Children of about four to eight learn songs and English words best from something that talks back and moves. Parents want a small humanoid robot that stands on a table or floor, speaks, listens, plays music, dances and takes small steps. It is handled all day: arms are pulled, legs are twisted, and the head is turned by hand to face the child. An adult or child must be able to stop the motion with one obvious press, even if the software hangs. No wires may show.

It is used indoors and dry, on hard, level surfaces. It charges from an ordinary USB-C lead and joins the home's Wi-Fi and Bluetooth.

The maker is a toy company with assembly lines and a tool room. Its regular suppliers cover plastics, rubber, pressed and turned metal, die casting, printing, textiles, packaging, electronics and small drives.

| Need | Target or limit |
|---|---|
| Yearly volume | 30,000 |
| Standing size, arms down | at most 210 high, 125 wide, 105 deep (mm) |
| Mass, ready to play | at most 400 g |
| Play on one charge | 3 h at a mean of 2 W |
| Supply | built-in rechargeable, 3.7 V nominal |
| Charging | USB-C, 5 V, at most 1 A |
| Arms | swing through a full turn, with a 10 g prop in the hand |
| Head, turned by hand | 90° each way; withstands a 2 N m twist |
| Downward pull on a hand | 50 N, brief |
| Twist on a leg (toy test) | 0.34 N m |
| Stop control | cuts limb power without software |

# The design

**What a child does to it**

The dance itself loads the robot lightly; the child loads it heavily. A 10 g prop weighs 0.1 N, while the pull on a hand is 50 N. So each joint needs two paths: a motor path for torque, and a shell path for pull and bending. Each motor also needs a slipping clutch, because children will turn the limbs by hand.

**How few motors can dance**

Legs that bend forward need hip, knee and ankle drives, six in all. Rocking from foot to foot needs only a hip that twists and an ankle that rolls, four in all. The brief asks for small steps, so I take the four, plus one swing drive per arm. Drives that also lift the arms sideways would sit in the arms. A 9 g servo is 23 mm deep with its tower, so with two 1.6 mm walls the arm would be over 26 mm deep. Mine is 21 mm at its fullest.

All six drives are one bought servo: 0.06 N m rated, 0.15 N m and 0.6 A at stall, with a clutch and a full-turn potentiometer.

- Shoulder: a 10 g arm and a 10 g prop, both taken at the 71 mm fingertip, need 0.02 × 9.81 × 0.071 = 0.014 N m.
- Ankle: each axis is 18.2 mm from the middle. The 328 g above one foot needs 0.328 × 9.81 × 0.0182 = 0.059 N m. A 10 g prop in the far hand adds 0.006 N m. That is slightly over the rating, though well under stall and only for part of a step. The servo's supplier has to confirm heat and gear life at that duty, or the ankles need a stronger servo.
- Hip: it turns about a vertical axis, so it works only against friction and inertia.

The sole reaches about 11 mm inboard of the ankle, so an upright robot on one foot would fall inward, with its weight 7 mm past the edge. With the centre of mass roughly 75 mm above the ankle, a lean of about 6° corrects that. The foot's well lets the leg lean 18° outward and 32° inward.

**Packing the torso**

The two hip servos stand side by side, shafts down, and the two shoulder servos lie above them. One moulded frame holds all four. The main board is screwed to the frame's front, and a 52 × 34 × 12 mm cell sits in a tray behind.

The 36 mm speaker could go in the chest. Ahead of the board's sockets, the speaker, gasket and grille would end about 33 mm from the centre plane, and the chest is at about 33.5 mm. That leaves no room for leads and takes the place of the stop button. The speaker therefore goes in a backpack that reaches 48.8 mm behind the centre, which the depth limit allows.

**A shoulder that can be pulled**

The simple shoulder hangs the arm on the servo's spline. A 50 N pull at the hand acts 19.5 mm from the servo's face, or 975 N mm. On the spline's 4.3 mm root (7.8 mm³) that is 125 MPa, about twice what acetal bears.

Instead, the arm's root ends in a spool. Its 13.2 mm journal runs on a lip of the torso, with a 17.4 mm flange behind the lip. An acetal horn on the spline floats inside and drives the arm by two wings. The journal has 0.1 mm of play a side. The horn has at least 0.05 mm on the faces of its wings and the servo another 0.1 mm in its pocket, so with centred parts the arm rests on the torso first. No lead crosses the joint, so it needs no stop.

**Hips and ankles**

Each leg hangs on an 11 mm acetal horn, which runs in an 8.3 mm long bore in the belly plate. The servo above is held by its tail only, so it follows the horn and carries no bending. The ankle lead passes through an arc slot ahead of the hip. A U-shaped lug on the leg surrounds the lead and meets the slot's ends at 34° each way, behind the controller's 30°. At about 9.4 mm radius, the toy twist puts 0.34 / 0.0094 = 36 N on the lug.

At the ankle, an acetal horn in front and an idler behind rest on saddles of the sole. The horn's lever stands in a pocket of the sole. At stall it presses with about 0.15 / 0.008 = 19 N.

**The neck**

The head's collar turns in the torso on a 25.4 mm journal, and an O-ring gives the friction that holds a pose. A lug meets a rib at 90° each way. A 2 N m twist at 15.9 mm is 126 N, or 13 MPa of shear across the lug's 8 × 1.25 mm root. Eight wires pass through the 21.6 mm bore.

**Shells for 30,000 a year**

At this volume every body piece is injection moulded. ABS takes knocks and gives a good skin. Head, torso, upper arms and legs part in one plane, so most moulds simply open and close. Walls are 1.6 mm, ribs 1.1 mm with 0.7° of draft, and skins lean 2° at the seam. The hip horn needs a slide for its cross hole. Left and right legs share their halves. The feet are alike fore and aft, so one cover and one sole serve both sides.

Horns and idlers are acetal, which runs well on ABS. Eye rings are diffusing polycarbonate and the lenses black polycarbonate. The microphone's boot is silicone, the pads are die-cut foam, and the touch electrode is stamped copper.

**Power, stop and leads**

Six stalled servos draw 3.6 A. Amplifier, head and logic bring that to 4.9 A. That is within the 6 A fuse, the battery's 8 A protection board and the 8.4 A that a 2.1 Ah cell rated 4C can give. With a plain regulator for the logic, no dance could start on a cell under 3.7 V. The logic therefore has a converter that can also step up, and the controller starts dances down to 3.4 V. The chest button clears a latch that cuts the servo rail without the controller. The charger takes 0.8 A. The USB-C socket and power key sit under the belly.

**Putting it together and opening it**

The head and arms are closed first. Servos, tray and cell go into the frame, then the belly plate with its horns. With this chassis upside down, the legs and feet are built on. The arms are pushed on their splines and the main board is screwed to the frame. The chassis goes into the rear torso, which already carries the backpack, and the head is set in. All remaining leads plug into the board's open front, the battery last, and the front torso closes the body. Four screws from behind reopen it and give access to the battery plug.

**Check against the brief**

- Volume: moulded shells and bought drives suit 30,000 a year.
- Size: met, at 188 high, 111 wide and 91 deep.
- Mass: met on estimate, 348 g.
- Play time: met on estimate. The cell holds 2.1 × 3.7 = 7.8 Wh. Losses and cut-off take about a seventh, which leaves 6.7 Wh, or 3.3 h at 2 W. A 10 mm thick cell of 1.7 Ah would be lighter, but would last only 2.7 h.
- Supply and charging: met, one 3.7 V cell and USB-C with a 0.8 A charger.
- Arms: met, a full turn with four times the needed torque.
- Head range: met, 90° each way.
- Head twist of 2 N m: not met yet. The lug is strong enough, but the rear head shell may yield from about 1.6 N m. It needs ribs that carry the full twist; their size has to be worked out, then tested.
- Hand pull of 50 N: not met yet. If the parts sit off centre, the servo takes a share and passes it to the battery tray, which may yield from about 16 N. The shoulder servos need more play in their pockets; how much has to be worked out from the moulding tolerances, then tested, and the arms will swing with more slack.
- Leg twist: to be tested; I estimate that the hip stop bears about 0.95 N m.
- Stop control: not shown yet. The latch is planned to cut the servo rail without software, but the main board's circuit has still to be drawn, then tested with the controller hung.
- Speech, hearing, Wi-Fi and Bluetooth: to be tested. The main board is to carry the radio and the amplifier, and a microphone sits behind the mouth.
- Small steps: to be tested, as there is no balance sensor.
- No wires in sight: met; each ankle lead passes inside its leg's lug.

Other weak spots are mine too. Hidden ribs and pockets have sharp inside corners, which raise stress; they need radii before the moulds are cut. The gates of chest trim, chest panel and lenses must be trimmed flush, and one short shut-off in the rear torso's mould leans under 2° and must be given more. Near the ends of the hips' range the feet can touch, and only the controller prevents it; its combined limits for the two hips have yet to be worked out.

**Head and shoulders still fall short**

The model that follows doesn't yet have the changes I ask for under head twist and hand pull. Both hold up release: a child's twist or pull could break the robot, at the shoulder right beside its lithium cell.

design.py (build123d, millimetres) builds the pieces and their assembly, and ends with product, the parts list, where each made piece names the folder of its shop programs. Its other words: bodies: what moves as one, the first standing still; joins: how the copies of a body hold; joints: a tree, each at 0 in the pose drawn; stops: copies that meet at the end of a range; cables: drawn only; order: each copy with the way it comes from, and how far; show: about six seconds of the product at work; yearly: how many are made in a year; spec: the ratings, loads, sizes and flows of such a product; drives: what moves each axis; tools: tool points with their payload; balances: it walks, flies, swims or balances. Part 1 of 3:

FILE: design.py
"""Small dancing biped robot with a speaker backpack: six clutched servos in moulded ABS shells."""
import math
from bisect import bisect
from functools import cache
from itertools import accumulate

from build123d import *


# ---------------------------------------------------------------- sizes
# +x is the robot's left and the face looks to -y. Head, torso, upper arms and legs part at y = 0.
FRONT, REAR = -1, 1
BOTH = (1, -1)
UP, DOWN, AHEAD, BEHIND = [0, 0, 1], [0, 0, -1], [0, -1, 0], [0, 1, 0]
WALL = 1.6
RIB = 1.1
DRAFT = math.tan(math.radians(0.7))  # ribs, bosses and flat ends
LEAN = math.tan(math.radians(2))  # skins at their seam
SHUT_LEAN = 0.07  # slope of steel that shuts on steel

# Thread-forming screws: diameter, length, head, recess for the head
LONG, LARGE, SMALL, TINY = (2, 10, 3.8, 4.2), (2, 8, 3.8, 4.2), (1.7, 6, 3.2, 3.5), (1.4, 5, 2.7, 2.9)
SPIGOT, SEAT, LOW_SEAT = 0.8, 2.3, 1.6  # a boss's spigot and its screw's head (with and without a spigot), behind the seam
PLAY = 0.1  # a side, round what lies in a pocket
GATE_FLAT = 0.4  # keeps a gate's scar off a running face
LEAD_IN = 0.4  # chamfer at the mouth of a socket or pocket

# Axes
SHOULDER_Z = 116.5
HIP_X, ANKLE_Z, TOE_IN = 18.2, 15, 5

# The 9 g clutch servo of shoulder, hip and ankle, without its ears
SERVO_LONG, SERVO_WIDE, SERVO_HIGH, TOWER, TOWER_D = 23, 12, 20, 3, 11.6
SERVO_TAIL = SERVO_LONG - SERVO_WIDE / 2
SPLINE_D, SPLINE_END, TEETH, GRIP = 4.8, 3.4, 20, 0.06
SWING_FACE, HIP_FACE, ANKLE_FACE = 26.2, 73, -13.3  # where the towers end

# Head, from the middle to an ear: x, chin, fullest line, crown, front, back
HEAD = [(0, 129.8, 156.5, 188, 29.3, 34.5), (12, 131.5, 156.5, 186.6, 27.4, 31.8), (21, 136, 157, 182.5, 23, 25.4),
        (27, 142.5, 157.5, 176.3, 16.6, 17.2), (29.7, 147.6, 158.2, 169.6, 10.8, 10.8), (30.8, 152.5, 158.5, 164.5, 6, 6)]
HEAD_FULL = {FRONT: 2.55, REAR: 2.3}
HOOD = 0.8  # the hood stands proud of face, chin and nape, along this line (y, z)
HOOD_LINE = [(-16.8, 192), (-17.8, 183), (-19.6, 174), (-20.5, 164), (-20.2, 154), (-18.4, 146.5), (-13, 141.5), (-6, 139.2), (0, 138.7),
             (13, 141), (24.8, 146.3), (32.5, 152.6), (37, 157.5)]
CROWN_LINE_Z = 173
HEAD_SCREWS = [(s * x, z) for x, z in ((20.2, 177.8), (18.2, 140)) for s in BOTH]
EYE_X, EYE_Y, EYE_Z, EYE_D, LENS_D, EYE_YAW, EYE_PITCH = 11.5, -25.7, 164.6, 17.6, 13.6, 17, 10
GLINTS = [(-1.8, 3.3, 2.6), (0.1, 0.9, 1.2)]  # light pipes through the left lens: x, z, diameter
EYE_SEAT, EYE_FLANGE, EYE_FLANGE_D, EYE_FLAT, LENS_BACK = -19, 1.2, 20.2, 2.2, -1.6
MOUTH_Z, MOUTH_Y, MOUTH_D, DIMPLE_D = 145.4, -27.2, 2.7, 5.5
MIC_D, MIC_HIGH, BOOT_D, BOOT_Y = 6, 2.7, 7.6, -23.4
EAR_Z, EAR_D, EAR_BUTTON_D, EAR_RIM, EAR_TIP = 158.5, 23, 16, 31.4, 33.2
EAR_BOARD_X, EAR_BOARD_FLAT, EAR_FLANGE, EAR_FLANGE_D, EAR_STOP = 26.2, 9.8, 1.7, 25, 28.6
HEAD_BOARD_Y, HEAD_BOARD_Z = -13, 162
HEAD_BOARD_SCREWS = [(0, 175.5), (13, 149.5), (-13, 149.5)]
HEAD_SOCKETS = {"neck": (0, 150.5, 0), "left ear": (14.8, 164, 0), "right ear": (-14.8, 164, 0), "microphone": (14.8, 156, 0), "crown": (7.6, 174.4, 0)}  # x, z, turn
TOUCH_AT, TOUCH_TILT, TOUCH_SIZE, TOUCH_HOLE = (0, -8.5, 184.9), 12, (12, 9, 0.3), (-2.5, 1.5)
NECK_D, NECK_Z = 28, 128.7
NECK_JOURNAL_D, NECK_BORE, NECK_RING_Z, NECK_END_Z, NECK_FLANGE_D, NECK_LUG = 25.4, 21.6, 126.3, 124.8, 28.8, 8
ORING_Z = (NECK_Z + NECK_RING_Z) / 2

# Torso, from below: z, half width, front, back, flare to the shoulder
TORSO = [(65, 30.8, 27, 25.8, 0), (73, 33.8, 31.2, 28, 0), (85, 35.1, 33.2, 29, 0), (99, 35, 33.6, 28.6, 0.1), (108, 34.2, 32.7, 27.2, 3.3),
         (116.5, 32.4, 30.6, 24.6, 8.6), (123.3, 29.6, 27.1, 21.1, 9.8), (127.2, 25.6, 22.4, 17.7, 8.4), (129.1, 19.8, 17.6, 15.2, 3),
         (129.7, 12, 12, 11.5, 0)]
TORSO_FULL, FLARE = {FRONT: 3.2, REAR: 3}, 11
BELLY_Z, SOCKET_X, SOCKET_TILT = 67, 36.3, 6
TORSO_SCREWS = [(s * x, z) for x, z in ((27.5, 125.3), (30, 75)) for s in BOTH]
TORSO_SEAT = 4.3
CHEST_Z, CHEST_WIDE, CHEST_HIGH, CHEST_FULL, TRIM, TRIM_PROUD = 98, 56.4, 55, (3.1, 4.2), 2.4, 0.6
CHEST_FLOOR, PANEL_SEAT, TRIM_WEB = -22.5, -21.4, 1.2
PANEL_SCREWS = [(s * 15, CHEST_Z + t * 16.5) for s in BOTH for t in BOTH]
BUTTON_Z, BUTTON, BUTTON_R, BUTTON_Y, BUTTON_TILT = 103, 17.2, 5, -34.1, 5
BUTTON_SEAT = -29.3
MAIN_Y, MAIN_Z, MAIN_SIZE = -13.1, 101.5, (54, 40, 1.6)
MAIN_SCREWS = [(s * 23, MAIN_Z + t * 16.9) for s in BOTH for t in BOTH]
MAIN_SOCKETS = {"battery": (2, 110.5), "port": (-7.5, 87.5), "head": (-5, 95.5), "speaker": (14.6, 118.3),  # x, z, all on the board's front
                **{f"{side} {joint}": (s * 21, MAIN_Z + 6.8 * (k - 1.5)) for side, s in (("left", 1), ("right", -1)) for k, joint in enumerate(("ankle", "hip", "swing"))}}
SOCKET_HIGH = 4.7  # an upright 1.25 mm socket
THIN_BOARD, TERMINAL_HIGH = 1, 2
SWITCH, SWITCH_HIGH, SWITCH_TRAVEL, BUTTON_STROKE = (4.7, 3.5, 1.65), 2.3, 0.5, 0.8  # a button at rest takes 0.2 of the 0.7 that its switch travels
FRAME_Y, FRAME_WALL, FRAME_Z = 6.1, 1.4, 74.3
LEAD_WINDOWS = {"swing": (18, 104), "hip": (16, 91.5)}
HIP_FLOAT = 0.3  # a hip servo rides on its horn, with this much room all round but at its tail
FRAME_SCREWS, FRAME_SEAT = [(s * 30.2, z) for z in (81.5, 97) for s in BOTH], -5
TRAY_SCREWS = [(29.8, 89.2), (-29.8, 89.2), (0, 116)]
BATTERY, BATTERY_Z, PAD = (52, 12, 34), 93, (46, 30, 3)
BATTERY_Y = FRAME_Y + FRAME_WALL

# Backpack, from the torso outward: y, bottom, fullest line, top, half width, fullness below and above
# Its top sweeps up into the yoke, which lies on the torso; the cheeks trim its sides.
PACK = [(8, 69.3, 95, 130.1, 34.5, 4, 5.2), (11.5, 69.4, 95, 129.8, 34.2, 4, 4.4), (15, 69.5, 95, 129.1, 33.7, 4, 3.5), (19, 69.7, 95, 126.4, 32.6, 4.1, 3.1),
        (23.5, 69.9, 95, 123.6, 31.4, 4.2, 3.1), (30, 70.2, 95, 121.8, 30, 4.2, 3.2), (38, 70.9, 95.2, 119.5, 28.2, 4.1, 3.1), (43, 72, 95.4, 117.4, 26, 4, 3),
        (46.3, 73.9, 95.6, 115.7, 22.8, 3.8, 3.1), (47.7, 76.1, 95.6, 114.9, 19.4, 3.6, 3.4)]
# A cheek, whose rim is the ridge from the yoke round to the lower corner: z, x at the torso, x at the back; and how far it has gone over at each y
CHEEK = [(66, 26.8, 25), (73, 26.3, 23.6), (79.5, 27.4, 22.8), (88, 28.2, 22.9), (98, 28.3, 22.9), (107, 27.1, 22.7), (114, 24.9, 23.1), (120.3, 26.1, 24.6), (125.2, 24.4, 23.4), (132, 21.2, 20.6)]
CHEEK_RUN = [(4, 0), (12, 0), (20, 0.03), (30, 0.28), (38, 0.62), (44, 0.92), (51, 1.05)]
YOKE_Y, YOKE_Z, YOKE_SUNK, NECKLINE_Y, NECKLINE_D = 9.5, 114.5, 0.6, 21.8, 50.5  # the yoke's tips and lower end, its bed in the torso, and its edge round the neck
OVAL_AT, OVAL_TILT, OVAL, DOME = (0, 35, 120.5), 16, (14, 8.8), (7, 5.2, 0.9)  # the oval on top, and the dome in it: half sizes
GRILLE_Y, GRILLE_R, GRILLE_Z, GRILLE_SIZE, GRILLE_PITCH, GRILLE_HOLE, GRILLE_OPEN_D = 48.8, 100, 95.6, (36, 36.6), 3.1, 1.1, 33  # a low dome
GRILLE_WALL, GASKET_Y = 1.5, 45.4
PACK_SCREWS, PACK_SEAT = [(s * x, z) for x, z in ((11, 73.9), (17, 113)) for s in BOTH], 22.6  # clear of the cell
SPEAKER_D, SPEAKER_Y, SPEAKER_DEEP, CLAMP_X, CLAMP_THICK, GASKET = 36, GASKET_Y - 1, 12.3, 20.8, 2, (37, 30.8, 1.5)

# Arm, from the wrist up: z, inner side, fullest line, outer side, front, back, fullness
ARM_X, WRIST_Y, WRIST_Z, BEND = 45.7, -17.5, 65.5, 34
ELBOW_Z = WRIST_Z - WRIST_Y / math.tan(math.radians(BEND))
ARM = [(58, 41.2, ARM_X, 50.2, 6, 6, 2.25), (65.5, 39, ARM_X, 52.4, 7.9, 8, 2.25), (72, 37.5, ARM_X, 53.9, 9.7, 9.8, 2.25), (78.5, 36.9, ARM_X, 54.5, 10.6, 10.2, 2.25),
       (84, 37.3, ARM_X, 54.1, 10, 9.8, 2.3), (87, 37.4, 45.6, 54, 9.4, 10.4, 2.45), (90.5, 36.6, 45.4, 54.8, 9.8, 10.4, 2.65), (95, 36.5, 45.2, 54.9, 9.9, 10, 2.7),
       (101, 36.9, 45.2, 54.4, 9.7, 9.6, 2.7), (108, 38, 45.3, 53.3, 8.8, 8.7, 2.6), (113, 39.6, 45.5, 51.8, 7.4, 7.4, 2.4)]
# Shoulder: the round root flares out to the rim of a domed plate. From the top over the back to the outside: angle on the root, foot of the rim's bevel, rim
SHOULDER = [(0, (38.3, 0, 124.3), (40.2, 0, 126.3)), (28, (38.3, 3.7, 123.3), (40.1, 4.9, 124.8)), (56, (38.4, 6.5, 120.8), (40.1, 8.2, 121.3)),
            (88, (38.7, 7.8, 116), (40.6, 9.9, 116.8)), (124, (39.6, 7.2, 109.4), (43.1, 10, 113.4)), (148, (44.6, 7.5, 105.9), (47.2, 9.3, 111.8)),
            (162, (48.9, 5.3, 105.5), (51.3, 7.4, 111.1)), (172, (50.8, 2.7, 105.6), (54.4, 4.1, 110.9)), (180, (51.3, 0, 105.7), (55.4, 0, 110.9))]
PLATE_AT, PLATE_SIZE, PLATE_FULL, PLATE_CROWN = (41, 0, 112.5), (14.5, 10.2, 13.9), 2.25, (50.6, 0, 121.6)  # the dome: centre, half sizes, fullness, middle
ROOT_D, ROOT_END, CAP_SCREW = 15.6, 37, (43.8, 117)
ELBOW_LINES = ([(-12, 96.2), (-6, 92.9), (0, 91), (6, 92.4), (12, 95.4)], [(-16, 86.9), (-8, 87.4), (-2.6, 87.5), (2, 85.7), (12, 82)])
STEP = 0.45  # depth of the elbow and knee bands, height of toe and heel caps
ARM_SCREW_Z, ARM_SEAT = 71.3, 3.3
SPOOL_IN, SPOOL_FLANGE, SPOOL_LIP, SPOOL_BOSS_D, SPOOL_FLANGE_D, SPOOL_D = 30.7, (32.2, 33.45), 1.6, 11.6, 17.4, 13.2  # the root ends in a spool on the torso's lip
SPOOL_END = SPOOL_FLANGE[1] + SPOOL_LIP + 2 * PLAY
BARREL_D, WINGS, WINGS_X = 7.6, (9.8, 3), (32.3, 34.1)  # the shoulder horn

# Hand, round its opening from finger tip to thumb: angle, inner radius, outer radius, half thickness
HAND = [(-133, 5.4, 7, 1.9), (-127, 4.6, 8, 4.7), (-113, 3.7, 8.5, 6.2), (-88, 3.3, 8.3, 6.8), (-43, 2.6, 7.6, 7), (2, 2.1, 7.1, 7), (52, 1.9, 7.8, 6.7),
        (90, 1.9, 8.3, 6.4), (128, 1.9, 8.3, 6.2), (165, 2, 7.7, 5.6), (185, 2.4, 7.3, 4.5), (196, 3.2, 6.6, 3), (201, 4.1, 5.5, 1.2)]
HAND_FULL, PALM, CUFF_D, CUFF_NECK_D, CUFF = (2.8, 2.2), -9, 12.4, 10.6, 1.8
HAND_SCREWS = [(s * 3.8, -5.3) for s in BOTH]
WRIST_D, WRIST_FLANGE_D, WRIST_END = 9.4, 11.4, 3.2

# Leg, from below: z, half width, front, back
LEG = [(6.3, 4.8, 13.2, 12.6), (8, 7.8, 15.3, 14.7), (11, 10, 16.4, 15.7), (16, 11.2, 16.9, 16), (24, 11.5, 17.3, 16), (33, 11.7, 18.2, 15.5),
       (42, 12.1, 19.5, 14.7), (52, 12.2, 19.3, 15.4), (59, 12, 18.5, 16.9), (65, 11.8, 17.5, 18.6)]
LEG_FULL, LEG_BOTTOM, LEG_TOP = 3, 6.6, 62.7
KNEE_LINES = ([(-21, 48), (-14, 41.2), (-5, 37.4), (2, 37.9), (8.5, 40.9), (17, 48)], [(-21, 25.8), (-14, 31), (-5, 34), (2, 34.6), (10, 33), (18, 28)])
LEG_SCREWS, SHIN_SCREWS = [(s * 8.7, 56.5) for s in BOTH], [(s * 8.5, 16.5) for s in BOTH]
HORN_D, HORN_FLANGE_D, HORN_Z, HORN_FLANGE_Z, HORN_PIN = 11, 14, 53.4, 71.3, (58, 3.6)  # the hip horn, and the leg's pin through it
HIP_PLAY, HIP_END_PLAY = 0.16, 0.25
LEAD_R, LEAD_SLOT = 8.7, (7.4, 11.8)  # the ankle lead, ahead of the hip axis, and the radii of its arc slot in the hip plate
HIP_RANGE, HIP_STOP = 30, 34  # each way from straight: the controller's limit, and the moulded stop behind it
STOP_HALF, STOP_Y, STOP_HIGH = 3, (-7.8, -11), 1.8  # the stop lug on the leg's top, a U round the lead
PLATE_Z, PLATE_TOP, TAB_Z = 63, 70, 68.6
GUSSET_X, GUSSET_Z = 4, 67.4  # a low rib on the inner side of each hip bearing, under the port board's plug
PLATE_LINE = [(0, -18.9), (12, -18.8), (22, -17.8), (28, -13), (30, 0), (28.6, 11.5), (24, 16.8), (17, 19.2), (10, 22.4), (0, 24)]
PLATE_TABS = [(s * x, y) for x, y in ((14, -20.4), (19, 20.3)) for s in BOTH]
PORT_X, PORT_Y, PORT_SIZE, USB_Y, KEY_Y, KEY, KEY_PROUD = -1.65, 2.5, (39, 9.6), 16.2, -12.6, (5, 5), 1.2
USB_OPENING, USB_PLUG = (3.7, 9.4), (6.9, 12.8)  # for a USB Type-C receptacle and its plug's overmould
KEY_PLAY, KEY_TRAVEL, PORT_PLUG_Y = 0.3, 0.3, 0.5

# Foot, from the sole up, about the leg's axis: z, inner side, fullest line, outer side, half length
FOOT = [(1, -12, 4, 33.8, 42.1), (7, -11.7, 4.7, 32.4, 39.1), (13, -11, 5.4, 29.4, 34.6), (18, -9.6, 5.9, 24.4, 29.1), (21, -7, 6.2, 19, 24), (22.6, -2.8, 6.2, 14.6, 19.6),
        (23.2, 1.5, 6.2, 10.5, 14.5)]
FOOT_FULL, SOLE_TOP, SOLE_FLOOR = (3.1, 2.75), 2.8, 1.8
WELL_X, WELL_Y, WELL_FULL, WELL_DRAFT = 14.3, 18.3, 3.1, math.tan(math.radians(1))  # at its floor; it follows the leg's section
ANKLE_RANGE = (-18, 32)  # what the well leaves the leg, outward and inward
TOE_LINE = [(-9, 22.8), (-2, 21.9), (8, 21.8), (18, 17.8), (26, 14.4), (30.9, 16), (30.4, 22.6), (25.8, 31.7), (17, 38.3), (5.5, 40), (-3, 38.7), (-8.1, 32.4)]
SOLE_SCREWS = [(x, s * y) for x, y in ((0, 30), (20.5, 22.5)) for s in BOTH]
AXLE_D, LEVER_Y, LEVER, LEVER_Z, IDLER_D, IDLER_Y = 7.2, 20.5, (4.4, 1.8), 5, 4, (12.8, 15.6, 22.2)  # ankle horn and idler
AXLE_NOSE = 1  # their chamfered ends pass under toe and heel as they go in


# ---------------------------------------------------------------- sculpted skins
def even(rows, count):
    """Rows at even steps on smooth curves through the given ones."""
    steps = [math.dist(a, b) for a, b in zip(rows, rows[1:])]
    rates = [[(v - u) / h for u, v in zip(a, b)] for a, b, h in zip(rows, rows[1:], steps)]
    slopes = [[(p * k + q * h) / (h + k) for p, q in zip(a, b)] for a, b, h, k in zip(rates, rates[1:], steps, steps[1:])]
    slopes = [[2 * r - s for r, s in zip(rates[0], slopes[0])], *slopes, [2 * r - s for r, s in zip(rates[-1], slopes[-1])]]
    run, out = [0, *accumulate(steps)], []
    for i in range(count):
        s = run[-1] * i / (count - 1)
        k = min(bisect(run, s), len(steps)) - 1
        h, t = steps[k], (s - run[k]) / steps[k]
        out.append([(1 + 2 * t) * (1 - t) ** 2 * a + t * (1 - t) ** 2 * h * p + t * t * (3 - 2 * t) * b + t * t * (t - 1) * h * q
                    for a, b, p, q in zip(rows[k], rows[k + 1], slopes[k], slopes[k + 1])])
    return out


def oval(angle, full):
    """A point of the unit oval: full = 2 is a circle, 5 nearly a square."""
    c, s = math.cos(angle), math.sin(angle)
    r = (abs(c) ** full + abs(s) ** full) ** (-1 / full)
    return r * c, r * s


def arch(low, crest, high, depth, full, points):
    """Half a section from high over the crest to low. It leans in for draft and runs one point past the seam."""
    ovals = [oval(math.pi * k / 2 / points, full[k < points]) for k in range(-1, 2 * points + 2)]
    return [(crest + ((high - crest if c > 0 else crest - low) - LEAN * depth * s) * c, depth * s) for c, s in ovals]


def hoop(low, crest, high, half, full, points):
    """A whole section, from low to high one way and half to each side the other."""
    ovals = [oval(t, full[math.cos(t) > 0]) for t in (math.pi * (k + 0.5) / 2 / points for k in range(4 * points))]
    return [(crest + (high - crest if c > 0 else crest - low) * c, half * s) for c, s in ovals]


def inward(grid, inset, along, closed):
    """The grid moved square to its surface; the two end sections stay plane, square to the axis `along`."""
    last, n = len(grid) - 1, len(grid[0])

    def normal(i, j):
        before, after = ((j - 1) % n, (j + 1) % n) if closed else (max(j - 1, 0), min(j + 1, n - 1))
        return (grid[min(i + 1, last)][j] - grid[max(i - 1, 0)][j]).cross(grid[i][after] - grid[i][before]).normalized()

    middle = grid[last // 2]
    way = math.copysign(1, normal(last // 2, n // 2).dot(sum(middle, Vector()) / n - middle[n // 2]))
    moved = [[p + normal(i, j) * (way * inset) for j, p in enumerate(row)] for i, row in enumerate(grid)]
    for i in (0, last):
        level = sum(p.dot(along) for p in moved[i]) / n
        moved[i] = [p + along * (level - p.dot(along)) for p in moved[i]]
    return moved


def lofted(grid, inset=0, along=(0, 0, 1), closed=False):
    """A solid through rows of points, `inset` under their surface."""
    grid = [[Vector(p) for p in row] for row in grid]
    wires = []
    for row in inward(grid, inset, Vector(along), closed) if inset else grid:
        curve = Edge.make_spline(row, periodic=closed, parameters=list(range(len(row) + closed)))
        wires.append(Wire([curve] if closed else [curve, Edge.make_line(row[-1], row[0])]))
    return Solid.make_loft(wires)


@cache
def head_skin(side, inset=0):
    rows = even([(-r[0], *r[1:]) for r in HEAD[:0:-1]] + HEAD, 23)
    return lofted([[(r[0], side * d, z) for z, d in arch(*r[1:4], r[4 + (side > 0)], [HEAD_FULL[side]] * 2, 8)] for r in rows], inset, (1, 0, 0))


@cache
def torso_skin(side, inset=0):
    return lofted([[(x + flare * x / half * math.exp(-(d / FLARE) ** 2), side * d, z) for x, d in arch(-half, 0, half, depth[side > 0], [TORSO_FULL[side]] * 2, 12)]
                   for z, half, *depth, flare in even(TORSO, 25)], inset)


@cache
def pack_skin(inset=0):
    return lofted([[(x, r[0], z) for z, x in hoop(*r[1:5], r[5:], 12)] for r in even(PACK, 22)], inset, (0, 1, 0), True)


def arm_seam(z):
    """The y of the arm's seam: plumb above the elbow, bent forward below it."""
    return -math.tan(math.radians(BEND)) * (ELBOW_Z - z + math.hypot(ELBOW_Z - z, 1.5)) / 2


@cache
def arm_skin(side, inset=0):
    return lofted([[(x, arm_seam(r[0]) + side * d, r[0]) for x, d in arch(*r[1:4], r[4 + (side > 0)], (r[6], r[6]), 6)] for r in even(ARM, 26)], inset)


def on_plate(point, inset):
    """Where the line from the dome's centre through this point meets the dome."""
    way = Vector(point) - Vector(PLATE_AT)
    x, y, z = (abs(v) / (half - inset) for v, half in zip(way, PLATE_SIZE))
    return Vector(PLATE_AT) + way / (math.hypot(x, z) ** PLATE_FULL + y ** PLATE_FULL) ** (1 / PLATE_FULL)


@cache
def shoulder_skin(inset=0):
    """Root, flare and plate in one, creased at the plate's rim only."""
    r, start, crown, flares, domes = ROOT_D / 2 - inset, SPOOL_END + inset, Vector(PLATE_CROWN), [], []
    for angle, foot, rim in SHOULDER:
        a, b = (Vector(x, r * math.sin(math.radians(angle)), SHOULDER_Z + r * math.cos(math.radians(angle))) for x in (start, ROOT_END + inset / 2))
        foot = Vector(foot) + (Vector(PLATE_AT[0] + 3, 0, SHOULDER_Z) - Vector(foot)).normalized() * 1.2 * inset
        rim = on_plate(Vector(rim) + (crown - Vector(rim)).normalized() * 0.5 * inset, inset)
        blend = Edge.make_bezier(b, b + (0.7, 0, 0), foot, (foot + rim) / 2)
        flares.append([a, (a + b) / 2, *(blend.position_at(k / 6, PositionMode.PARAMETER) for k in range(7)), (foot + rim * 3) / 4, rim])
        domes.append([rim, *(on_plate(rim + (crown - rim) * k / 8.3, inset) for k in range(1, 9))])
    tip = Plane(domes[0][-1], z_dir=(domes[0][-1] - domes[-1][-1]).cross(Vector(BEHIND)))

    def ring(half):
        points = [*half, *(Vector(p.X, -p.Y, p.Z) for p in half[-2:0:-1])]
        return Wire([Edge.make_spline(points[4:] + points[:4], periodic=True, parameters=list(range(len(points) + 1)))])

    for dome in domes:
        dome[-1] -= tip.z_dir * (dome[-1] - tip.origin).dot(tip.z_dir)
    flare, plate = ([ring(half) for half in zip(*lines)] for lines in (flares, domes))
    return Solid(Shell([Face(flare[0]), *Shell.make_loft(flare).faces(), *Shell.make_loft(plate).faces(), Face(plate[-1])])).fix()


def hand_skin(side, rows=HAND, inset=0):
    rows = even([(math.radians(angle) * 6, inner + inset, outer - inset, half - inset) for angle, inner, outer, half in rows], 2 * len(rows) + 4)
    return lofted([[(r * math.cos(run / 6), side * d, PALM + r * math.sin(run / 6)) for r, d in arch(inner, (inner + outer) / 2, outer, half, HAND_FULL[::-1], 5)]
                   for run, inner, outer, half in rows])


@cache
def leg_skin(side, inset=0):
    return lofted([[(x, side * d, z) for x, d in arch(-half, 0, half, depth[side > 0], [LEG_FULL] * 2, 8)] for z, half, *depth in even(LEG, 28)], inset)


@cache
def foot_skin(inset=0):
    return lofted([[(x, y, r[0]) for x, y in hoop(*r[1:], FOOT_FULL, 11)] for r in even(FOOT, 16)], inset, closed=True)


# ---------------------------------------------------------------- plain features
def block(x0, x1, y0, y1, z0, z1):
    return Solid.make_box(abs(x1 - x0), abs(y1 - y0), abs(z1 - z0), Plane((min(x0, x1), min(y0, y1), min(z0, z1))))


def half_space(side, start=0):
    """All that lies on that side of y = start."""
    return block(-90, 90, start, start + side * 90, -40, 230)


def cone(a, b, d, d_end=None):
    plane, length = Plane(a, z_dir=Vector(b) - Vector(a)), math.dist(a, b)
    return Solid.make_cone(d / 2, d_end / 2, length, plane) if d_end else Solid.make_cylinder(d / 2, length, plane)


def bore(x, z, y0, y1, d):
    return cone((x, y0, z), (x, y1, z), d)


def pin(x, z, y0, y1, d, draft=DRAFT):
    """A round boss or recess along y: d at y0, and wider by its draft toward y1."""
    return cone((x, y0, z), (x, y1, z), d, d + 2 * draft * abs(y1 - y0))


def between(a, b):
    """A solid between two outlines of straight sides."""
    return Solid.make_loft([Wire.make_polygon(a), Wire.make_polygon(b)], ruled=True)


def corners(u0, u1, v0, v1, grow):
    (u0, u1), (v0, v1) = sorted((u0, u1)), sorted((v0, v1))
    return [(u0 - grow, v0 - grow), (u1 + grow, v0 - grow), (u1 + grow, v1 + grow), (u0 - grow, v1 + grow)]


def rib(x0, x1, z0, z1, y0, y1, draft=DRAFT):
    """A rib or pocket along y: true size at y0, and wider by its draft toward y1."""
    return between(*[[(x, y, z) for x, z in corners(x0, x1, z0, z1, draft * abs(y - y0))] for y in (y0, y1)])


def post(x0, x1, y0, y1, z0, z1, draft=DRAFT):
    """The same along z."""
    return between(*[[(x, y, z) for x, y in corners(x0, x1, y0, y1, draft * abs(z - z0))] for z in (z0, z1)])


def turned(profile, origin=(0, 0, 0), axis=(0, 0, 1)):
    """A round solid from (radius, distance along the axis)."""
    plane = Plane(origin, z_dir=axis).rotated((0, 0, 0))
    outline = Wire.make_polygon([plane.from_local_coords((r * math.cos(1), r * math.sin(1), h)) for r, h in profile])
    return Solid.revolve(Face(outline), 360, Axis(origin, axis))


def prism(way, *curves):
    """A solid drawn along `way` from smooth curves through points, whose ends are joined by straight lines."""
    edges = [Edge.make_spline([Vector(p) for p in c]) for c in curves if len(c) > 1]
    edges += [Edge.make_line(a[-1], b[0]) for a, b in zip(curves, (*curves[1:], curves[0]))]
    return Solid.extrude(Face(Wire(edges)), Vector(way))


def across(*curves):
    """A prism right across the robot, from curves in the side view (y, z)."""
    return prism((160, 0, 0), *[[(-80, y, z) for y, z in c] for c in curves])


def sleeve(*outlines):
    """A solid through closed smooth outlines."""
    return Solid.make_loft([Wire([Edge.make_spline([Vector(p) for p in o], periodic=True, parameters=list(range(len(o) + 1)))]) for o in outlines], ruled=True)


def grown(points, by):
    """An anticlockwise outline, moved outward."""
    ways = [(b[1] - a[1], a[0] - b[0]) for a, b in zip([points[-1], *points], [*points[1:], points[0]])]
    return [(u + by * p / math.hypot(p, q), v + by * q / math.hypot(p, q)) for (u, v), (p, q) in zip(points, ways)]


def pillow_line(z, wide, high, full):
    """A cushion's outline (x, z); full holds above and below."""
    return [(x, v) for v, x in hoop(z - high / 2, z, z + high / 2, wide / 2, full[::-1], 9)][::-1]


def pillow(z, wide, high, full, y0, y1, grow=0, draft=DRAFT):
    """A prism along y with that outline."""
    return sleeve(*[[(x, y, v) for x, v in grown(pillow_line(z, wide, high, full), grow + draft * abs(y - y0))] for y in (y0, y1)])


def rounded_pad(z, wide, radius, y0, y1, draft=DRAFT):
    """A square with round corners along y, wider toward y1."""
    grows = [(y, draft * abs(y - y0)) for y in (y0, y1)]
    with BuildPart() as pad:
        for y, g in grows:
            with BuildSketch(Plane.XZ.offset(-y)), Locations((0, z)):
                RectangleRounded(wide + 2 * g, wide + 2 * g, radius + g)
        loft(ruled=True)
    return pad.part


def spline_shaft(d, start, end, x_dir=(1, 0, 0)):
    """A servo's output spline with rounded teeth, or the socket for it."""
    plane = Plane(start, x_dir=x_dir, z_dir=Vector(end) - Vector(start))
    tips = [((d / 2 - 0.25 * (k % 2)), math.pi * k / TEETH) for k in range(2 * TEETH)]
    points = [plane.from_local_coords((r * math.cos(t), r * math.sin(t), 0)) for r, t in tips]
    outline = Wire([Edge.make_three_point_arc(points[k - 1], points[k], points[k + 1]) for k in range(0, 2 * TEETH, 2)])
    return Solid.extrude(Face(outline), Vector(end) - Vector(start))


def lead_in(d, mouth, way):
    """The chamfer at the mouth of a round hole or a spline socket that runs along `way`."""
    return cone(Vector(mouth) - Vector(way) * 0.1, Vector(mouth) + Vector(way) * (LEAD_IN + 0.2), d + LEAD_IN + 0.2, d - LEAD_IN - 0.4)


def pocket_mouth(x0, x1, z0, z1, y, way):
    """The chamfer round a pocket that opens at y toward `way`."""
    return rib(x0, x1, z0, z1, y - way * LEAD_IN, y + way * 0.1, 1)


def pilot(places, y0, y1, screw):
    """Pilot holes from y0 down to y1, with draft."""
    return [pin(x, z, y1, y0, 0.8 * screw[0] - DRAFT * abs(y1 - y0)) for x, z in places]


def clearance(places, y0, y1, screw):
    return [bore(x, z, y0, y1, screw[0] + 0.3) for x, z in places]


def seam_bosses(places, side, screw):
    """Bosses that close a pair of shells: slim in front, wide enough for the head's recess behind."""
    return [pin(x, z, -side * 8, side * 36, screw[3] + 1.9 if side > 0 else 2.1 * screw[0]) for x, z in places]


def seam_spigots(places, screw):
    return [cone((x, -0.5, z), (x, SPIGOT, z), 1.9 * screw[0], 1.8 * screw[0]) for x, z in places]


def seam_holes(places, side, screw, spigots=True, seat=SEAT):
    if side < 0:
        return pilot(places, 2, seat - screw[1] - 1.2, screw)
    sockets = [cone((x, -0.5, z), (x, SPIGOT + 0.1, z), 1.9 * screw[0] + 0.15, 1.8 * screw[0] + 0.15) for x, z in places if spigots]
    return sockets + clearance(places, -1, seat + 1, screw) + [pin(x, z, seat, 40, screw[3] - 0.15) for x, z in places]


def take(*tools):
    """Cut these from the piece that is being built."""
    add(list(tools), mode=Mode.SUBTRACT)


# ---------------------------------------------------------------- head
def under_hood(grow=0):
    line = grown(HOOD_LINE, -grow)
    return across(line, [(45, line[-1][1])], [(45, 120)], [(-45, 120)], [(-45, line[0][1])])


def ear_seat(s, grow=0):
    """The room of an ear's bezel and board, in the wall and the ribs."""
    back, front = EAR_BOARD_X - THIN_BOARD - 0.05, EAR_BOARD_X + EAR_FLANGE + PLAY + grow
    hole, flange = EAR_D / 2 + PLAY + grow, EAR_FLANGE_D / 2 + PLAY + grow
    seat = turned([(0, 22), (9, 22), (9, back - 0.15), (flange, back), (flange, front), (hole, front + 0.06), (hole, 36), (0, 36)], (0, 0, EAR_Z), (s, 0, 0))
    return seat - [block(s * 20, s * (EAR_BOARD_X - 0.05), t * (EAR_BOARD_FLAT + PLAY), t * 20, 140, 180) for t in BOTH]


def neck_collar():
    r, journal, flange, groove = NECK_D / 2, NECK_JOURNAL_D / 2, NECK_FLANGE_D / 2, 12
    return turned([(9, NECK_END_Z + 0.15), (12.6, NECK_END_Z), (flange, NECK_END_Z + 0.1), (flange, NECK_RING_Z - 0.2), (journal, NECK_RING_Z - 0.1), (journal, ORING_Z - 0.65),
                   (groove, ORING_Z - 0.6), (groove, ORING_Z + 0.6), (journal, ORING_Z + 0.65), (journal, NECK_Z), (r, NECK_Z + 0.07), (r, 130.5), (r + 0.4, 131.6), (r + 1.4, 132.8), (r + 2.6, 134.6), (9, 134.6)])


def touch_plane():
    """The land under the crown, looking down into the head."""
    return Pos(TOUCH_AT) * Rot(180 + TOUCH_TILT, 0, 0)


def head_shell(side, inside):
    """What both halves of the head share: hood, neck, ear seats and screw bosses."""
    ear_ribs = [rib(s * 23.9, s * 34, z - RIB / 2, z + RIB / 2, -side * 6, side * 30) for s in BOTH for z in (EAR_Z - 10.5, EAR_Z - 4, EAR_Z + 4, EAR_Z + 10.5)]
    webs = [pin(1.08 * x, z + 0.08 * (z - EAR_Z), -side * 8, side * 36, 2.6) for x, z in HEAD_SCREWS if side < 0]
    with BuildPart() as room:
        add(head_skin(side, WALL))
        take(under_hood(1.5) - head_skin(side, WALL + HOOD))
        take(*ear_ribs, *webs, *seam_bosses(HEAD_SCREWS, side, LARGE), *inside)
    with BuildPart() as shell:
        add(head_skin(side) & half_space(side))
        take(under_hood() - head_skin(side, HOOD))
        add(neck_collar() & half_space(side))
        take(room.part)
        take(cone((0, 0, 120), (0, 0, 137), NECK_BORE), *[ear_seat(s) for s in BOTH])
    return shell.part


@cache
def make_face_shell():
    eye_collars = [pin(s * EYE_X, EYE_Z, EYE_SEAT, -32, EYE_FLANGE_D + 0.2, LEAN) for s in BOTH]
    board_bosses = [pin(x, z, HEAD_BOARD_Y, -32, 3.8) for x, z in HEAD_BOARD_SCREWS]
    mic_tube = pin(0, MOUTH_Z, BOOT_Y + 4, -32, BOOT_D + 2.2, LEAN)
    touch_land = touch_plane() * block(-7, 7, -5.5, 9, 0, -5)
    with BuildPart() as face:
        add(head_shell(FRONT, [*eye_collars, *board_bosses, mic_tube, touch_land]))
        add(seam_spigots(HEAD_SCREWS, LARGE))
        add(block(-NECK_LUG / 2, NECK_LUG / 2, -NECK_JOURNAL_D / 2 + 0.4, -17.4, NECK_END_Z, NECK_RING_Z - 0.25))  # stop lug
        take(*[pin(s * EYE_X, EYE_Z, -34, EYE_SEAT + 1, EYE_D - 0.1, 1.6 * DRAFT) for s in BOTH])
        take(turned([(0, BOOT_Y + 5), (BOOT_D / 2 + 0.09, BOOT_Y + 5), (BOOT_D / 2, BOOT_Y), (MOUTH_D / 2, BOOT_Y), (MOUTH_D / 2, MOUTH_Y + 1.7),
                     (DIMPLE_D / 2 + 1.6, MOUTH_Y - 1.9), (0, MOUTH_Y - 1.9)], (0, 0, MOUTH_Z), (0, 1, 0)))
        take(*seam_holes(HEAD_SCREWS, FRONT, LARGE), *pilot(HEAD_BOARD_SCREWS, HEAD_BOARD_Y + 1, HEAD_BOARD_Y - 6, SMALL))
    return face.part


@cache
def make_rear_head_shell():
    crown_line = across([(1, CROWN_LINE_Z - 0.5)], [(40, CROWN_LINE_Z - 1)], [(40, CROWN_LINE_Z + 1)], [(1, CROWN_LINE_Z + 0.5)])
    with BuildPart() as shell:
        add(head_shell(REAR, []))
        take(crown_line - head_skin(REAR, 0.35))
        take(*seam_holes(HEAD_SCREWS, REAR, LARGE))
    return shell.part


def eye_turned(profile):
    """A round solid about the left eye's line of sight, measured forward from the face."""
    yaw, pitch = math.radians(EYE_YAW), math.radians(EYE_PITCH)
    return turned(profile, (EYE_X, EYE_Y, EYE_Z), (math.sin(yaw) * math.cos(pitch), -math.cos(yaw) * math.cos(pitch), math.sin(pitch)))


def eye_ahead(level):
    """All that lies ahead of a plane square to the line of sight."""
    return eye_turned([(0, level), (14, level), (14, 12), (0, 12)])


def lens_dome():
    yaw, pitch, radius, rise = math.radians(EYE_YAW), math.radians(EYE_PITCH), 16, 1.2
    sight = Vector(math.sin(yaw) * math.cos(pitch), -math.cos(yaw) * math.cos(pitch), math.sin(pitch))
    return Solid.make_sphere(radius, Plane(Vector(EYE_X, EYE_Y, EYE_Z) - sight * (radius - rise)), angle1=-90, angle2=90)


def light_pipes(play=0):
    return [bore(EYE_X + x, EYE_Z + z, EYE_Y + 3.2, EYE_Y - 5, d + play) for x, z, d in GLINTS]


@cache
def make_left_eye_ring():
    with BuildPart() as ring:
        add(pin(EYE_X, EYE_Z, -32, EYE_SEAT, EYE_D - 0.3))
        take(eye_turned([(0, -0.7), (LENS_D / 2, -0.7), (EYE_D / 2 - 0.8, 0.2), (14, -0.6), (14, 12), (0, 12)]))  # dished rim
        take(bore(EYE_X, EYE_Z, -34, EYE_SEAT, LENS_D + 2 * PLAY) & eye_ahead(LENS_BACK))  # seat of the lens
        add(bore(EYE_X, EYE_Z, EYE_SEAT, EYE_SEAT + EYE_FLANGE, EYE_FLANGE_D) - block(0, EYE_FLAT, -30, 0, 150, 180))
        take(pin(EYE_X, EYE_Z, -32, EYE_SEAT + 3, EYE_D - 3.6) - eye_ahead(LENS_BACK - 1.4))
        add([(pipe & lens_dome()) & eye_ahead(LENS_BACK - 0.5) for pipe in light_pipes()])
    return ring.part


@cache
def make_left_eye_lens():
    with BuildPart() as lens:
        add(bore(EYE_X, EYE_Z, -34, EYE_SEAT, LENS_D) & eye_ahead(LENS_BACK))
        add(lens_dome(), mode=Mode.INTERSECT)
        take(*light_pipes(0.15))
    return lens.part


def other_side(piece):
    with BuildPart() as twin:
        add(piece)
        mirror(about=Plane.YZ, mode=Mode.REPLACE)
    return twin.part


def make_right_eye_ring():
    return other_side(make_left_eye_ring())


def make_right_eye_lens():
    return other_side(make_left_eye_lens())


def make_light_baffle():
    """Two tubes that keep each eye's light to itself and hold the rings in."""
    front = EYE_SEAT + EYE_FLANGE
    with BuildPart() as baffle:
        add([pin(s * EYE_X, EYE_Z, HEAD_BOARD_Y, front, EYE_D + 1.4) for s in BOTH])
        boss_z = HEAD_BOARD_SCREWS[0][1]
        add([block(-3.2, 3.2, front, front + 1.3, EYE_Z - 4, boss_z), bore(0, boss_z, front, front + 1.3, 6.4)])  # eye round the upper boss
        add(block(0.05 - EYE_FLAT, EYE_FLAT - 0.05, front + 0.5, EYE_SEAT, EYE_Z - 3, EYE_Z + 3))  # nose between the flats of the rings
        take(bore(0, boss_z, front - 1, front + 2, 4))
        take(*[pin(s * EYE_X, EYE_Z, front - 1, HEAD_BOARD_Y + 1, EYE_D - 1.2) for s in BOTH])
    return baffle.part


def make_ear_bezel():
    """Along z from the ear board's face."""
    r, hole, top, stop = EAR_D / 2, EAR_BUTTON_D / 2 + 0.15, EAR_RIM - EAR_BOARD_X, EAR_STOP - EAR_BOARD_X
    with BuildPart() as bezel:
        with BuildSketch(Plane.XZ):
            Polygon((hole + 1.2, 0), (EAR_FLANGE_D / 2, 0), (EAR_FLANGE_D / 2, EAR_FLANGE), (r, EAR_FLANGE), (r - 0.05, top - 1.4), (r - 2.1, top), (hole + 0.5, top),
                    (hole, top - 0.5), (hole, stop), (hole + 1.1, stop), align=None)
        revolve(axis=Axis.Z)
    return bezel.part


def make_ear_button():
    r, rim, tip, stop = EAR_BUTTON_D / 2, EAR_RIM - EAR_BOARD_X - 0.1, EAR_TIP - EAR_BOARD_X, EAR_STOP - EAR_BOARD_X
    with BuildPart() as button:
        with BuildSketch(Plane.XZ):
            with BuildLine():
                Polyline((1.3, tip - 1.5), (1.2, SWITCH_HIGH), (0, SWITCH_HIGH), (0, tip))
                TangentArc((0, tip), (r - 0.05, rim), tangent=(1, 0))
                Polyline((r - 0.05, rim), (r, stop), (r + 1, stop), (r + 1, BUTTON_STROKE), (r - 1.2, BUTTON_STROKE), (r - 1.3, rim - 0.9))
                RadiusArc((r - 1.3, rim - 0.9), (1.3, tip - 1.5), -17)
            make_face()
        revolve(axis=Axis.Z)
        take(block(r + 1 - GATE_FLAT, r + 2, -5, 5, 0, stop + 1))
    return button.part


def make_mic_boot():
    """Along z from the floor of its pocket."""
    grip = MIC_D / 2 - 0.16
    with BuildPart() as boot:
        with BuildSketch(Plane.XZ):
            Polygon((1.5, 0), (BOOT_D / 2, 0), (BOOT_D / 2 + 0.1, 1 + MIC_HIGH), (grip, 1 + MIC_HIGH), (grip, 1), (1.5, 1), align=None)
        revolve(axis=Axis.Z)
    return boot.part

def make_touch_plate():
    """Electrode under the crown, with a hole for its wire."""
    with BuildPart() as plate:
        with BuildSketch():
            RectangleRounded(*TOUCH_SIZE[:2], 1)
            with Locations((0, TOUCH_HOLE[0])):
                Circle(TOUCH_HOLE[1] / 2, mode=Mode.SUBTRACT)
        extrude(amount=TOUCH_SIZE[2])
    return plate.part


# ---------------------------------------------------------------- torso
def beyond_level(z, up, side, rise):
    """All above or below a flat end, which slopes away from the seam for draft."""
    return across([(-side * 10, z - 10 * rise)], [(side * 60, z + 60 * rise)], [(side * 60, z + up * 20)], [(-side * 10, z + up * 20)])


def beyond_socket(s, side, inset=0):
    """All outside a shoulder's face, which leans in at the top."""
    lean = math.tan(math.radians(SOCKET_TILT))
    return between(*[[(s * (SOCKET_X - inset - DRAFT * side * y + lean * (SHOULDER_Z - z) + out), y, z) for z, out in ((100, 0), (135, 0), (135, 15), (100, 15))]
                     for y in (-side * 10, side * 40)])


def plate_line(z, grow=0):
    """The hip plate's outline, wider toward the top."""
    points = PLATE_LINE + [(-x, y) for x, y in PLATE_LINE[-2:0:-1]]
    outline = Edge.make_spline([Vector(p) for p in points], periodic=True)
    fine = [(p.X, p.Y) for p in (outline @ (k / 44) for k in range(44))]
    return [(x, y, z) for x, y in grown(fine, grow + 1.6 * DRAFT * (z - BELLY_Z))]


def plate_body(z0, z1, grow=0):
    return sleeve(plate_line(z0, grow), plate_line(z1, grow))


def spool_seat(s, grow=0):
    """The lip on which an arm's spool runs, with room for its flange behind it."""
    r, journal, flange, lip = ROOT_D / 2 + 0.2 + grow, SPOOL_D / 2 + PLAY, SPOOL_FLANGE_D / 2 + 0.2, SPOOL_FLANGE[1] + PLAY
    return turned([(0, SPOOL_IN - PLAY), (flange, SPOOL_IN - PLAY + 0.1), (flange, lip - 0.03), (journal + 0.3, lip), (journal, lip + 0.3), (journal, lip + SPOOL_LIP - 0.3),
                   (journal + 0.3, lip + SPOOL_LIP), (r, lip + SPOOL_LIP + 0.03), (r, 42), (0, 42)], (0, 0, SHOULDER_Z), (s, 0, 0))


def neck_seat(grow=0):
    journal, top = NECK_JOURNAL_D / 2 + 0.12 + grow, NECK_D / 2 + 0.7 + grow
    return turned([(0, 123), (journal, 123), (journal, NECK_Z), (top, NECK_Z + 0.1), (top, 133), (0, 133)])


def chest_pocket(y0, y1, grow=0, draft=DRAFT):
    return pillow(CHEST_Z, CHEST_WIDE, CHEST_HIGH, CHEST_FULL, y0, y1, grow, draft)


def neckline(grow=0):
    """All that the yoke leaves free round the neck."""
    return cone((0, NECKLINE_Y - NECKLINE_D / 2, 108), (0, NECKLINE_Y - NECKLINE_D / 2, 135), NECKLINE_D - 2 * grow)


def cheek_line(s, y, share, inset=0):
    return Edge.make_spline([Vector(s * (near + (far - near) * share - inset - DRAFT * (y - YOKE_Y)), y, z) for z, near, far in CHEEK], parameters=[z for z, *_ in CHEEK])


def yoke_bed(play):
    """The outline of the bed in which the backpack's yoke lies in the rear torso."""
    lines = [cheek_line(s, YOKE_Y - play, 0, -play) for s in BOTH]
    outline = Wire([*lines, *(Edge.make_line(lines[0] @ end, lines[1] @ end) for end in (0, 1))])
    return (Solid.extrude(Face(outline), Vector(0, 30, 0)) & block(-40, 40, 0, 45, YOKE_Z - play, 140)) - neckline(play)


def torso_shell(side, inside):
    """What both halves of the torso share: shoulder sockets, neck ring, the hip plate's opening and screw bosses."""
    shoulder_walls = [rib(s * (SPOOL_FLANGE[1] - 0.25), s * 45, SHOULDER_Z - 10.3, 135, -side * 6, side * 30) for s in BOTH]
    neck_ring = rib(-17.5, 17.5, NECK_RING_Z + 0.25, 135, -side * 6, side * 30)
    tab_ribs = [rib(x + dx - RIB / 2, x + dx + RIB / 2, PLATE_TOP + 0.1, PLATE_TOP + 3, y - side * 3.5, side * 36) for x, y in PLATE_TABS if y * side > 0 for dx in (-2.2, 2.2)]
    with BuildPart() as room:
        add(torso_skin(side, WALL))
        take(beyond_level(TAB_Z - 0.3, -1, side, DRAFT), *shoulder_walls, neck_ring)
        take(*seam_bosses(TORSO_SCREWS, side, LONG), *tab_ribs, *inside)
    with BuildPart() as shell:
        add(torso_skin(side) & half_space(side))
        take(beyond_level(BELLY_Z, -1, side, DRAFT), *[beyond_socket(s, side) for s in BOTH])
        take(room.part)
        take(plate_body(BELLY_Z - 2, TAB_Z + 1, 0.12), neck_seat(), *[spool_seat(s) for s in BOTH])
        take(*[cone((s * 21, 0, SHOULDER_Z), (s * (SPOOL_IN + 0.5), 0, SHOULDER_Z), SERVO_WIDE + 0.3) for s in BOTH])  # room for the servos' towers
    return shell.part


@cache
def make_front_torso():
    inner = CHEST_FLOOR + 1.5
    webs = [rib(x, 1.2 * x, z - RIB, z + RIB, 6, -25) for x, z in TORSO_SCREWS[2:]]
    with BuildPart() as torso:
        add(torso_shell(FRONT, [half_space(FRONT, inner), *webs]))
        add(seam_spigots(TORSO_SCREWS[2:], LONG))
        take(chest_pocket(CHEST_FLOOR, -40, PLAY))
        take(*seam_holes(TORSO_SCREWS, FRONT, LONG, seat=TORSO_SEAT))
        take(*clearance(PANEL_SCREWS, inner + 1, CHEST_FLOOR - 1, SMALL), bore(0, BUTTON_Z, inner + 1, CHEST_FLOOR - 1, 4.8))
        take(*[bore(x, z, inner + 1, PANEL_SEAT, SMALL[3] + 0.2) for x, z in PANEL_SCREWS])
    return torso.part


@cache
def make_rear_torso():
    pad_face, (pad_x, pad_z) = BATTERY_Y + BATTERY[1] + PAD[2] * 2 / 3, (size / 2 - 1.5 for size in PAD[:2])
    battery_ribs = [rib(x - RIB / 2, x + RIB / 2, BATTERY_Z - pad_z, BATTERY_Z + pad_z, pad_face, 36) for x in (pad_x * k / 2 for k in range(-2, 3))]  # a grid behind the pad
    battery_ribs += [rib(-pad_x, pad_x, z - RIB / 2, z + RIB / 2, pad_face, 36) for z in (BATTERY_Z + (pad_z - 2) * k for k in (-1, 0, 1))]
    neck_stops = [rib(s * 14.4, s * 17.6, NECK_END_Z - 0.2, 130, NECK_LUG / 2, 30) for s in BOTH]
    pack_seats = [pin(x, z, PACK_SEAT - 1.5, 36, 6.6) for x, z in PACK_SCREWS]
    frame_webs = [rib(x, 1.2 * x, z - RIB / 2, z + RIB / 2, -2, 25) for x, z in FRAME_SCREWS]
    with BuildPart() as torso:
        add(torso_shell(REAR, [*battery_ribs, *neck_stops, *pack_seats, *frame_webs, *[pin(x, z, FRAME_SEAT, 25, 4.1) for x, z in FRAME_SCREWS]]))
        add([pin(x, z, FRAME_SEAT, 1, 4) for x, z in FRAME_SCREWS])  # bosses for the servo frame, which the upper two locate
        add([cone((x, FRAME_SEAT + 0.5, z), (x, FRAME_SEAT - SPIGOT, z), 3.6, 3.4) for x, z in FRAME_SCREWS[2:]])
        take(yoke_bed(0.15) - torso_skin(REAR, YOKE_SUNK))
        take(*seam_holes(TORSO_SCREWS[:2], REAR, LONG, False, TORSO_SEAT), *seam_holes(TORSO_SCREWS[2:], REAR, LONG, True, TORSO_SEAT))
        take(*pilot(FRAME_SCREWS, FRAME_SEAT - 1, 1.5, LARGE))
        take(*[pin(x, z, PACK_SEAT, 36, 4.4) for x, z in PACK_SCREWS], *clearance(PACK_SCREWS, PACK_SEAT - 2, PACK_SEAT + 1, LARGE))
        take(bore(0, 113, 18, 36, 6))  # way for the speaker's lead
    return torso.part


@cache
def make_chest_trim():
    """A bevelled bead on a web; each outline lies so far inside the pocket's, and so far ahead of the chest."""
    web = CHEST_FLOOR - TRIM_WEB
    edge = pillow_line(CHEST_Z, CHEST_WIDE, CHEST_HIGH, CHEST_FULL)

    def on_chest(inside, proud):
        return [(x, min(hit.Y for hit, _ in torso_skin(FRONT).find_intersection_points(Axis((x, 0, z), AHEAD))) - proud, z) for x, z in grown(edge, -inside)]

    floor, dish = ([(x, y, z) for x, z in grown(edge, -inside)] for inside, y in ((0, CHEST_FLOOR), (TRIM, web)))
    with BuildPart() as trim:
        add(sleeve(floor, on_chest(0.12, 0.1), on_chest(TRIM / 3, TRIM_PROUD), on_chest(TRIM * 0.6, TRIM_PROUD), on_chest(TRIM - 0.1, -0.1), dish))
        take(bore(0, CHEST_Z, CHEST_FLOOR + 1, web - 1, 36), *clearance(PANEL_SCREWS, CHEST_FLOOR + 1, web - 1, SMALL))
    return trim.part


@cache
def make_chest_panel():
    web = CHEST_FLOOR - TRIM_WEB
    with BuildPart() as room:
        add(torso_skin(FRONT, WALL - 0.3))
        take(*[pin(x, z, web, -38, 3.8) for x, z in PANEL_SCREWS], rounded_pad(BUTTON_Z, BUTTON + 2.6, BUTTON_R + 1.3, BUTTON_SEAT, -38))
    with BuildPart() as panel:
        add(chest_pocket(web, -40, -TRIM - 0.1))
        add(torso_skin(FRONT, -0.3), mode=Mode.INTERSECT)
        take(room.part)
        take(rounded_pad(BUTTON_Z, BUTTON + 0.3, BUTTON_R + 0.15, -37, BUTTON_SEAT + 1), *[hole & torso_skin(FRONT, WALL - 0.2) for hole in pilot(PANEL_SCREWS, web + 1, web - 8.5, SMALL)])
    return panel.part


def button_ahead(back=0):
    """All ahead of the chest button's face, which leans back with the chest."""
    return Pos(0, BUTTON_Y + back, BUTTON_Z) * Rot(-BUTTON_TILT, 0, 0) * block(-15, 15, 0, -10, -15, 15)


def make_chest_button():
    with BuildPart() as button:
        add(rounded_pad(BUTTON_Z, BUTTON - 0.1, BUTTON_R, -37, BUTTON_SEAT))
        take(button_ahead())
        fillet(button.faces().sort_by(Axis.Y)[0].edges(), 0.7)
        add(rounded_pad(BUTTON_Z, BUTTON + 2, BUTTON_R + 1, BUTTON_SEAT, BUTTON_SEAT + 1))
        take(rounded_pad(BUTTON_Z, BUTTON - 2.9, BUTTON_R - 1.4, -37, BUTTON_SEAT + 2) - button_ahead(1.7))
        take(Pos(0, BUTTON_Y, BUTTON_Z) * Rot(-BUTTON_TILT, 0, 0) * rounded_pad(0, BUTTON - 4, BUTTON_R - 1.8, 0.25, -0.5, 2.5))  # finger dish
        add(pin(0, BUTTON_Z, MAIN_Y - SWITCH_HIGH, BUTTON_Y + 1.2, 3.4))  # stem to the switch
        stop = CHEST_FLOOR - BUTTON_STROKE  # a cross that stops on the torso when the switch is home and the board has given 0.3
        add([rib(-x, x, BUTTON_Z - z, BUTTON_Z + z, stop, BUTTON_Y + 1.2) for x, z in ((4.4, 0.5), (0.5, 4.4))])
    return button.part


def plate_with_ears(x, z0, z1, y0, y1, ears):
    """A flat plate between y0 and y1 with round ears for screws."""
    with BuildPart() as plate:
        with BuildSketch(Plane.XZ.offset(-max(y0, y1))):
            with Locations((0, (z0 + z1) / 2)):
                Rectangle(2 * x, z1 - z0)
            with Locations(*[(ex - math.copysign(2, ex), ez) for ex, ez in ears if ex]):
                SlotCenterToCenter(4, 4.8)
        extrude(amount=abs(y1 - y0))
    return plate.part


def hip_pocket():
    """Ends of the left hip servo's pocket, in x and in z."""
    return ((HIP_X - SERVO_TAIL - HIP_FLOAT + PLAY, HIP_X + SERVO_WIDE / 2 + HIP_FLOAT - PLAY),
            (HIP_FACE + TOWER - HIP_FLOAT, HIP_FACE + TOWER + SERVO_HIGH + HIP_FLOAT))


def hip_relief(s, side):
    """Frame and tray hold a hip servo by its tail only."""
    (tail, nose), (low, high) = hip_pocket()
    return block(s * (tail + 6), s * (nose - 0.1), 0, side * (SERVO_WIDE / 2 + HIP_FLOAT), low + 0.1, high - 0.1)


def make_servo_frame():
    """Pockets for the hip and shoulder servos, open to the rear; the main board stands on its front."""
    floor, back, play, tower = -FRAME_Y - FRAME_WALL, FRAME_Y, PLAY, TOWER_D / 2 + HIP_FLOAT
    hip_x, hip_z = hip_pocket()
    swing_x, swing_z = (SWING_FACE - TOWER - SERVO_HIGH - play, SWING_FACE - TOWER + play), (SHOULDER_Z - SERVO_TAIL - play, SHOULDER_Z + SERVO_WIDE / 2 + play)
    side, top, board = hip_x[1] + FRAME_WALL, SHOULDER_Z + 3.5, MAIN_Y + MAIN_SIZE[2]
    (ear_x, low_ear), (_, high_ear) = FRAME_SCREWS[::2]
    with BuildPart() as frame:
        add(rib(-side + 0.15, side - 0.15, FRAME_Z + 0.15, top, back, floor))
        add(plate_with_ears(side - 1, FRAME_Z + 1, top - 1, floor, -FRAME_Y, FRAME_SCREWS))
        add(block(-ear_x - 2.2, ear_x + 2.2, floor, -FRAME_Y, low_ear, high_ear))  # flange from ear to ear
        add([bore(x, z, floor, FRAME_SEAT, 5.4) for x, z in FRAME_SCREWS] + [pin(x, z, board, floor + 0.5, 3.8) for x, z in MAIN_SCREWS])
        for s in BOTH:
            take(rib(s * hip_x[0], s * hip_x[1], *hip_z, -FRAME_Y, back + 1), rib(s * swing_x[0], s * swing_x[1], *swing_z, -FRAME_Y, back + 1), hip_relief(s, FRONT))
            take(pocket_mouth(s * (hip_x[0] + 0.1), s * hip_x[1], *hip_z, back, REAR), pocket_mouth(s * swing_x[0], s * swing_x[1], *swing_z, back, REAR))
            take(cone((s * HIP_X, 0, FRAME_Z - 1), (s * HIP_X, 0, hip_z[0] + 1), 2 * tower), rib(s * HIP_X - tower, s * HIP_X + tower, FRAME_Z - 1, hip_z[0] + 1, 0, back + 1))
            take(cone((s * (side - 4), 0, SHOULDER_Z), (s * (side + 1), 0, SHOULDER_Z), TOWER_D + 2 * play), rib(s * (side - 4), s * (side + 1), SHOULDER_Z - TOWER_D / 2 - play, top + 5, 0, back + 1))
            take(*[rib(s * x0, s * x1, hip_z[1] - 1, swing_z[0] - FRAME_WALL, 0.5 - FRAME_Y, back + 1) for x0, x1 in ((hip_x[0] + 2.4, HIP_X - 5.8), (HIP_X - 4.2, hip_x[1] - 1.2))])  # cored between the pockets
            take(*[rib(s * x - 3, s * x + 3, z - 3, z + 3, floor - 1, 0) for x, z in LEAD_WINDOWS.values()])  # windows for the leads
        take(rib(-swing_x[0] + 1.4, swing_x[0] - 1.4, swing_z[0] - 1.3, TRAY_SCREWS[2][1] - 2.2, -FRAME_Y, back + 1),
             rib(-swing_x[0] + 1.4, swing_x[0] - 1.4, TRAY_SCREWS[2][1] + 2.2, top + 1, -FRAME_Y, back + 1))
        add([pin(x, z, back, floor + 0.5, 4.2) for x, z in TRAY_SCREWS[:2]] + [rib(math.copysign(side - 1, x), x, z - RIB / 2, z + RIB / 2, back - 1, floor + 0.5) for x, z in TRAY_SCREWS[:2]])
        take(*[bore(x, z, FRAME_SEAT - SPIGOT - 0.1, FRAME_SEAT + 1, 3.65) for x, z in FRAME_SCREWS[2:]])  # one round seat and one slot locate it
        take(block(-ear_x + 0.3, -ear_x - 4, FRAME_SEAT - SPIGOT - 0.1, FRAME_SEAT + 1, high_ear - 1.82, high_ear + 1.82))
        take(*clearance(FRAME_SCREWS, floor - 1, 0, LARGE), *pilot(TRAY_SCREWS, back + 1, -1.5, LARGE), *pilot(MAIN_SCREWS, board - 1, -FRAME_Y + 0.1, SMALL))
    return frame.part


def make_battery_tray():
    """Shuts the servos in and carries the cell."""
    x, z0, z1, rim = BATTERY[0] / 2 + 0.25, BATTERY_Z - BATTERY[2] / 2 - 0.1, BATTERY_Z + BATTERY[2] / 2 + 0.5, BATTERY_Y + 7
    with BuildPart() as tray:
        add(plate_with_ears(x + 1.3, FRAME_Z, SHOULDER_Z + 3.5, FRAME_Y, BATTERY_Y, TRAY_SCREWS))
        add(rib(-x - 1.15, x + 1.15, z0 - 1.15, z1 + 1.15, rim, BATTERY_Y - 0.5))
        take(rib(-x, x, z0, z1, BATTERY_Y, rim + 1), rib(20, 29, z1 - 2, z1 + 3, BATTERY_Y + 3, rim + 1))  # pocket, and a notch for the lead
        take(*[block(s * (x - 2), s * 35, 0, 20, 70, z0 + 4) for s in BOTH])  # room for the torso's lower bosses
        take(*clearance(TRAY_SCREWS, 0, rim, LARGE), *[hip_relief(s, REAR) for s in BOTH])
    return tray.part
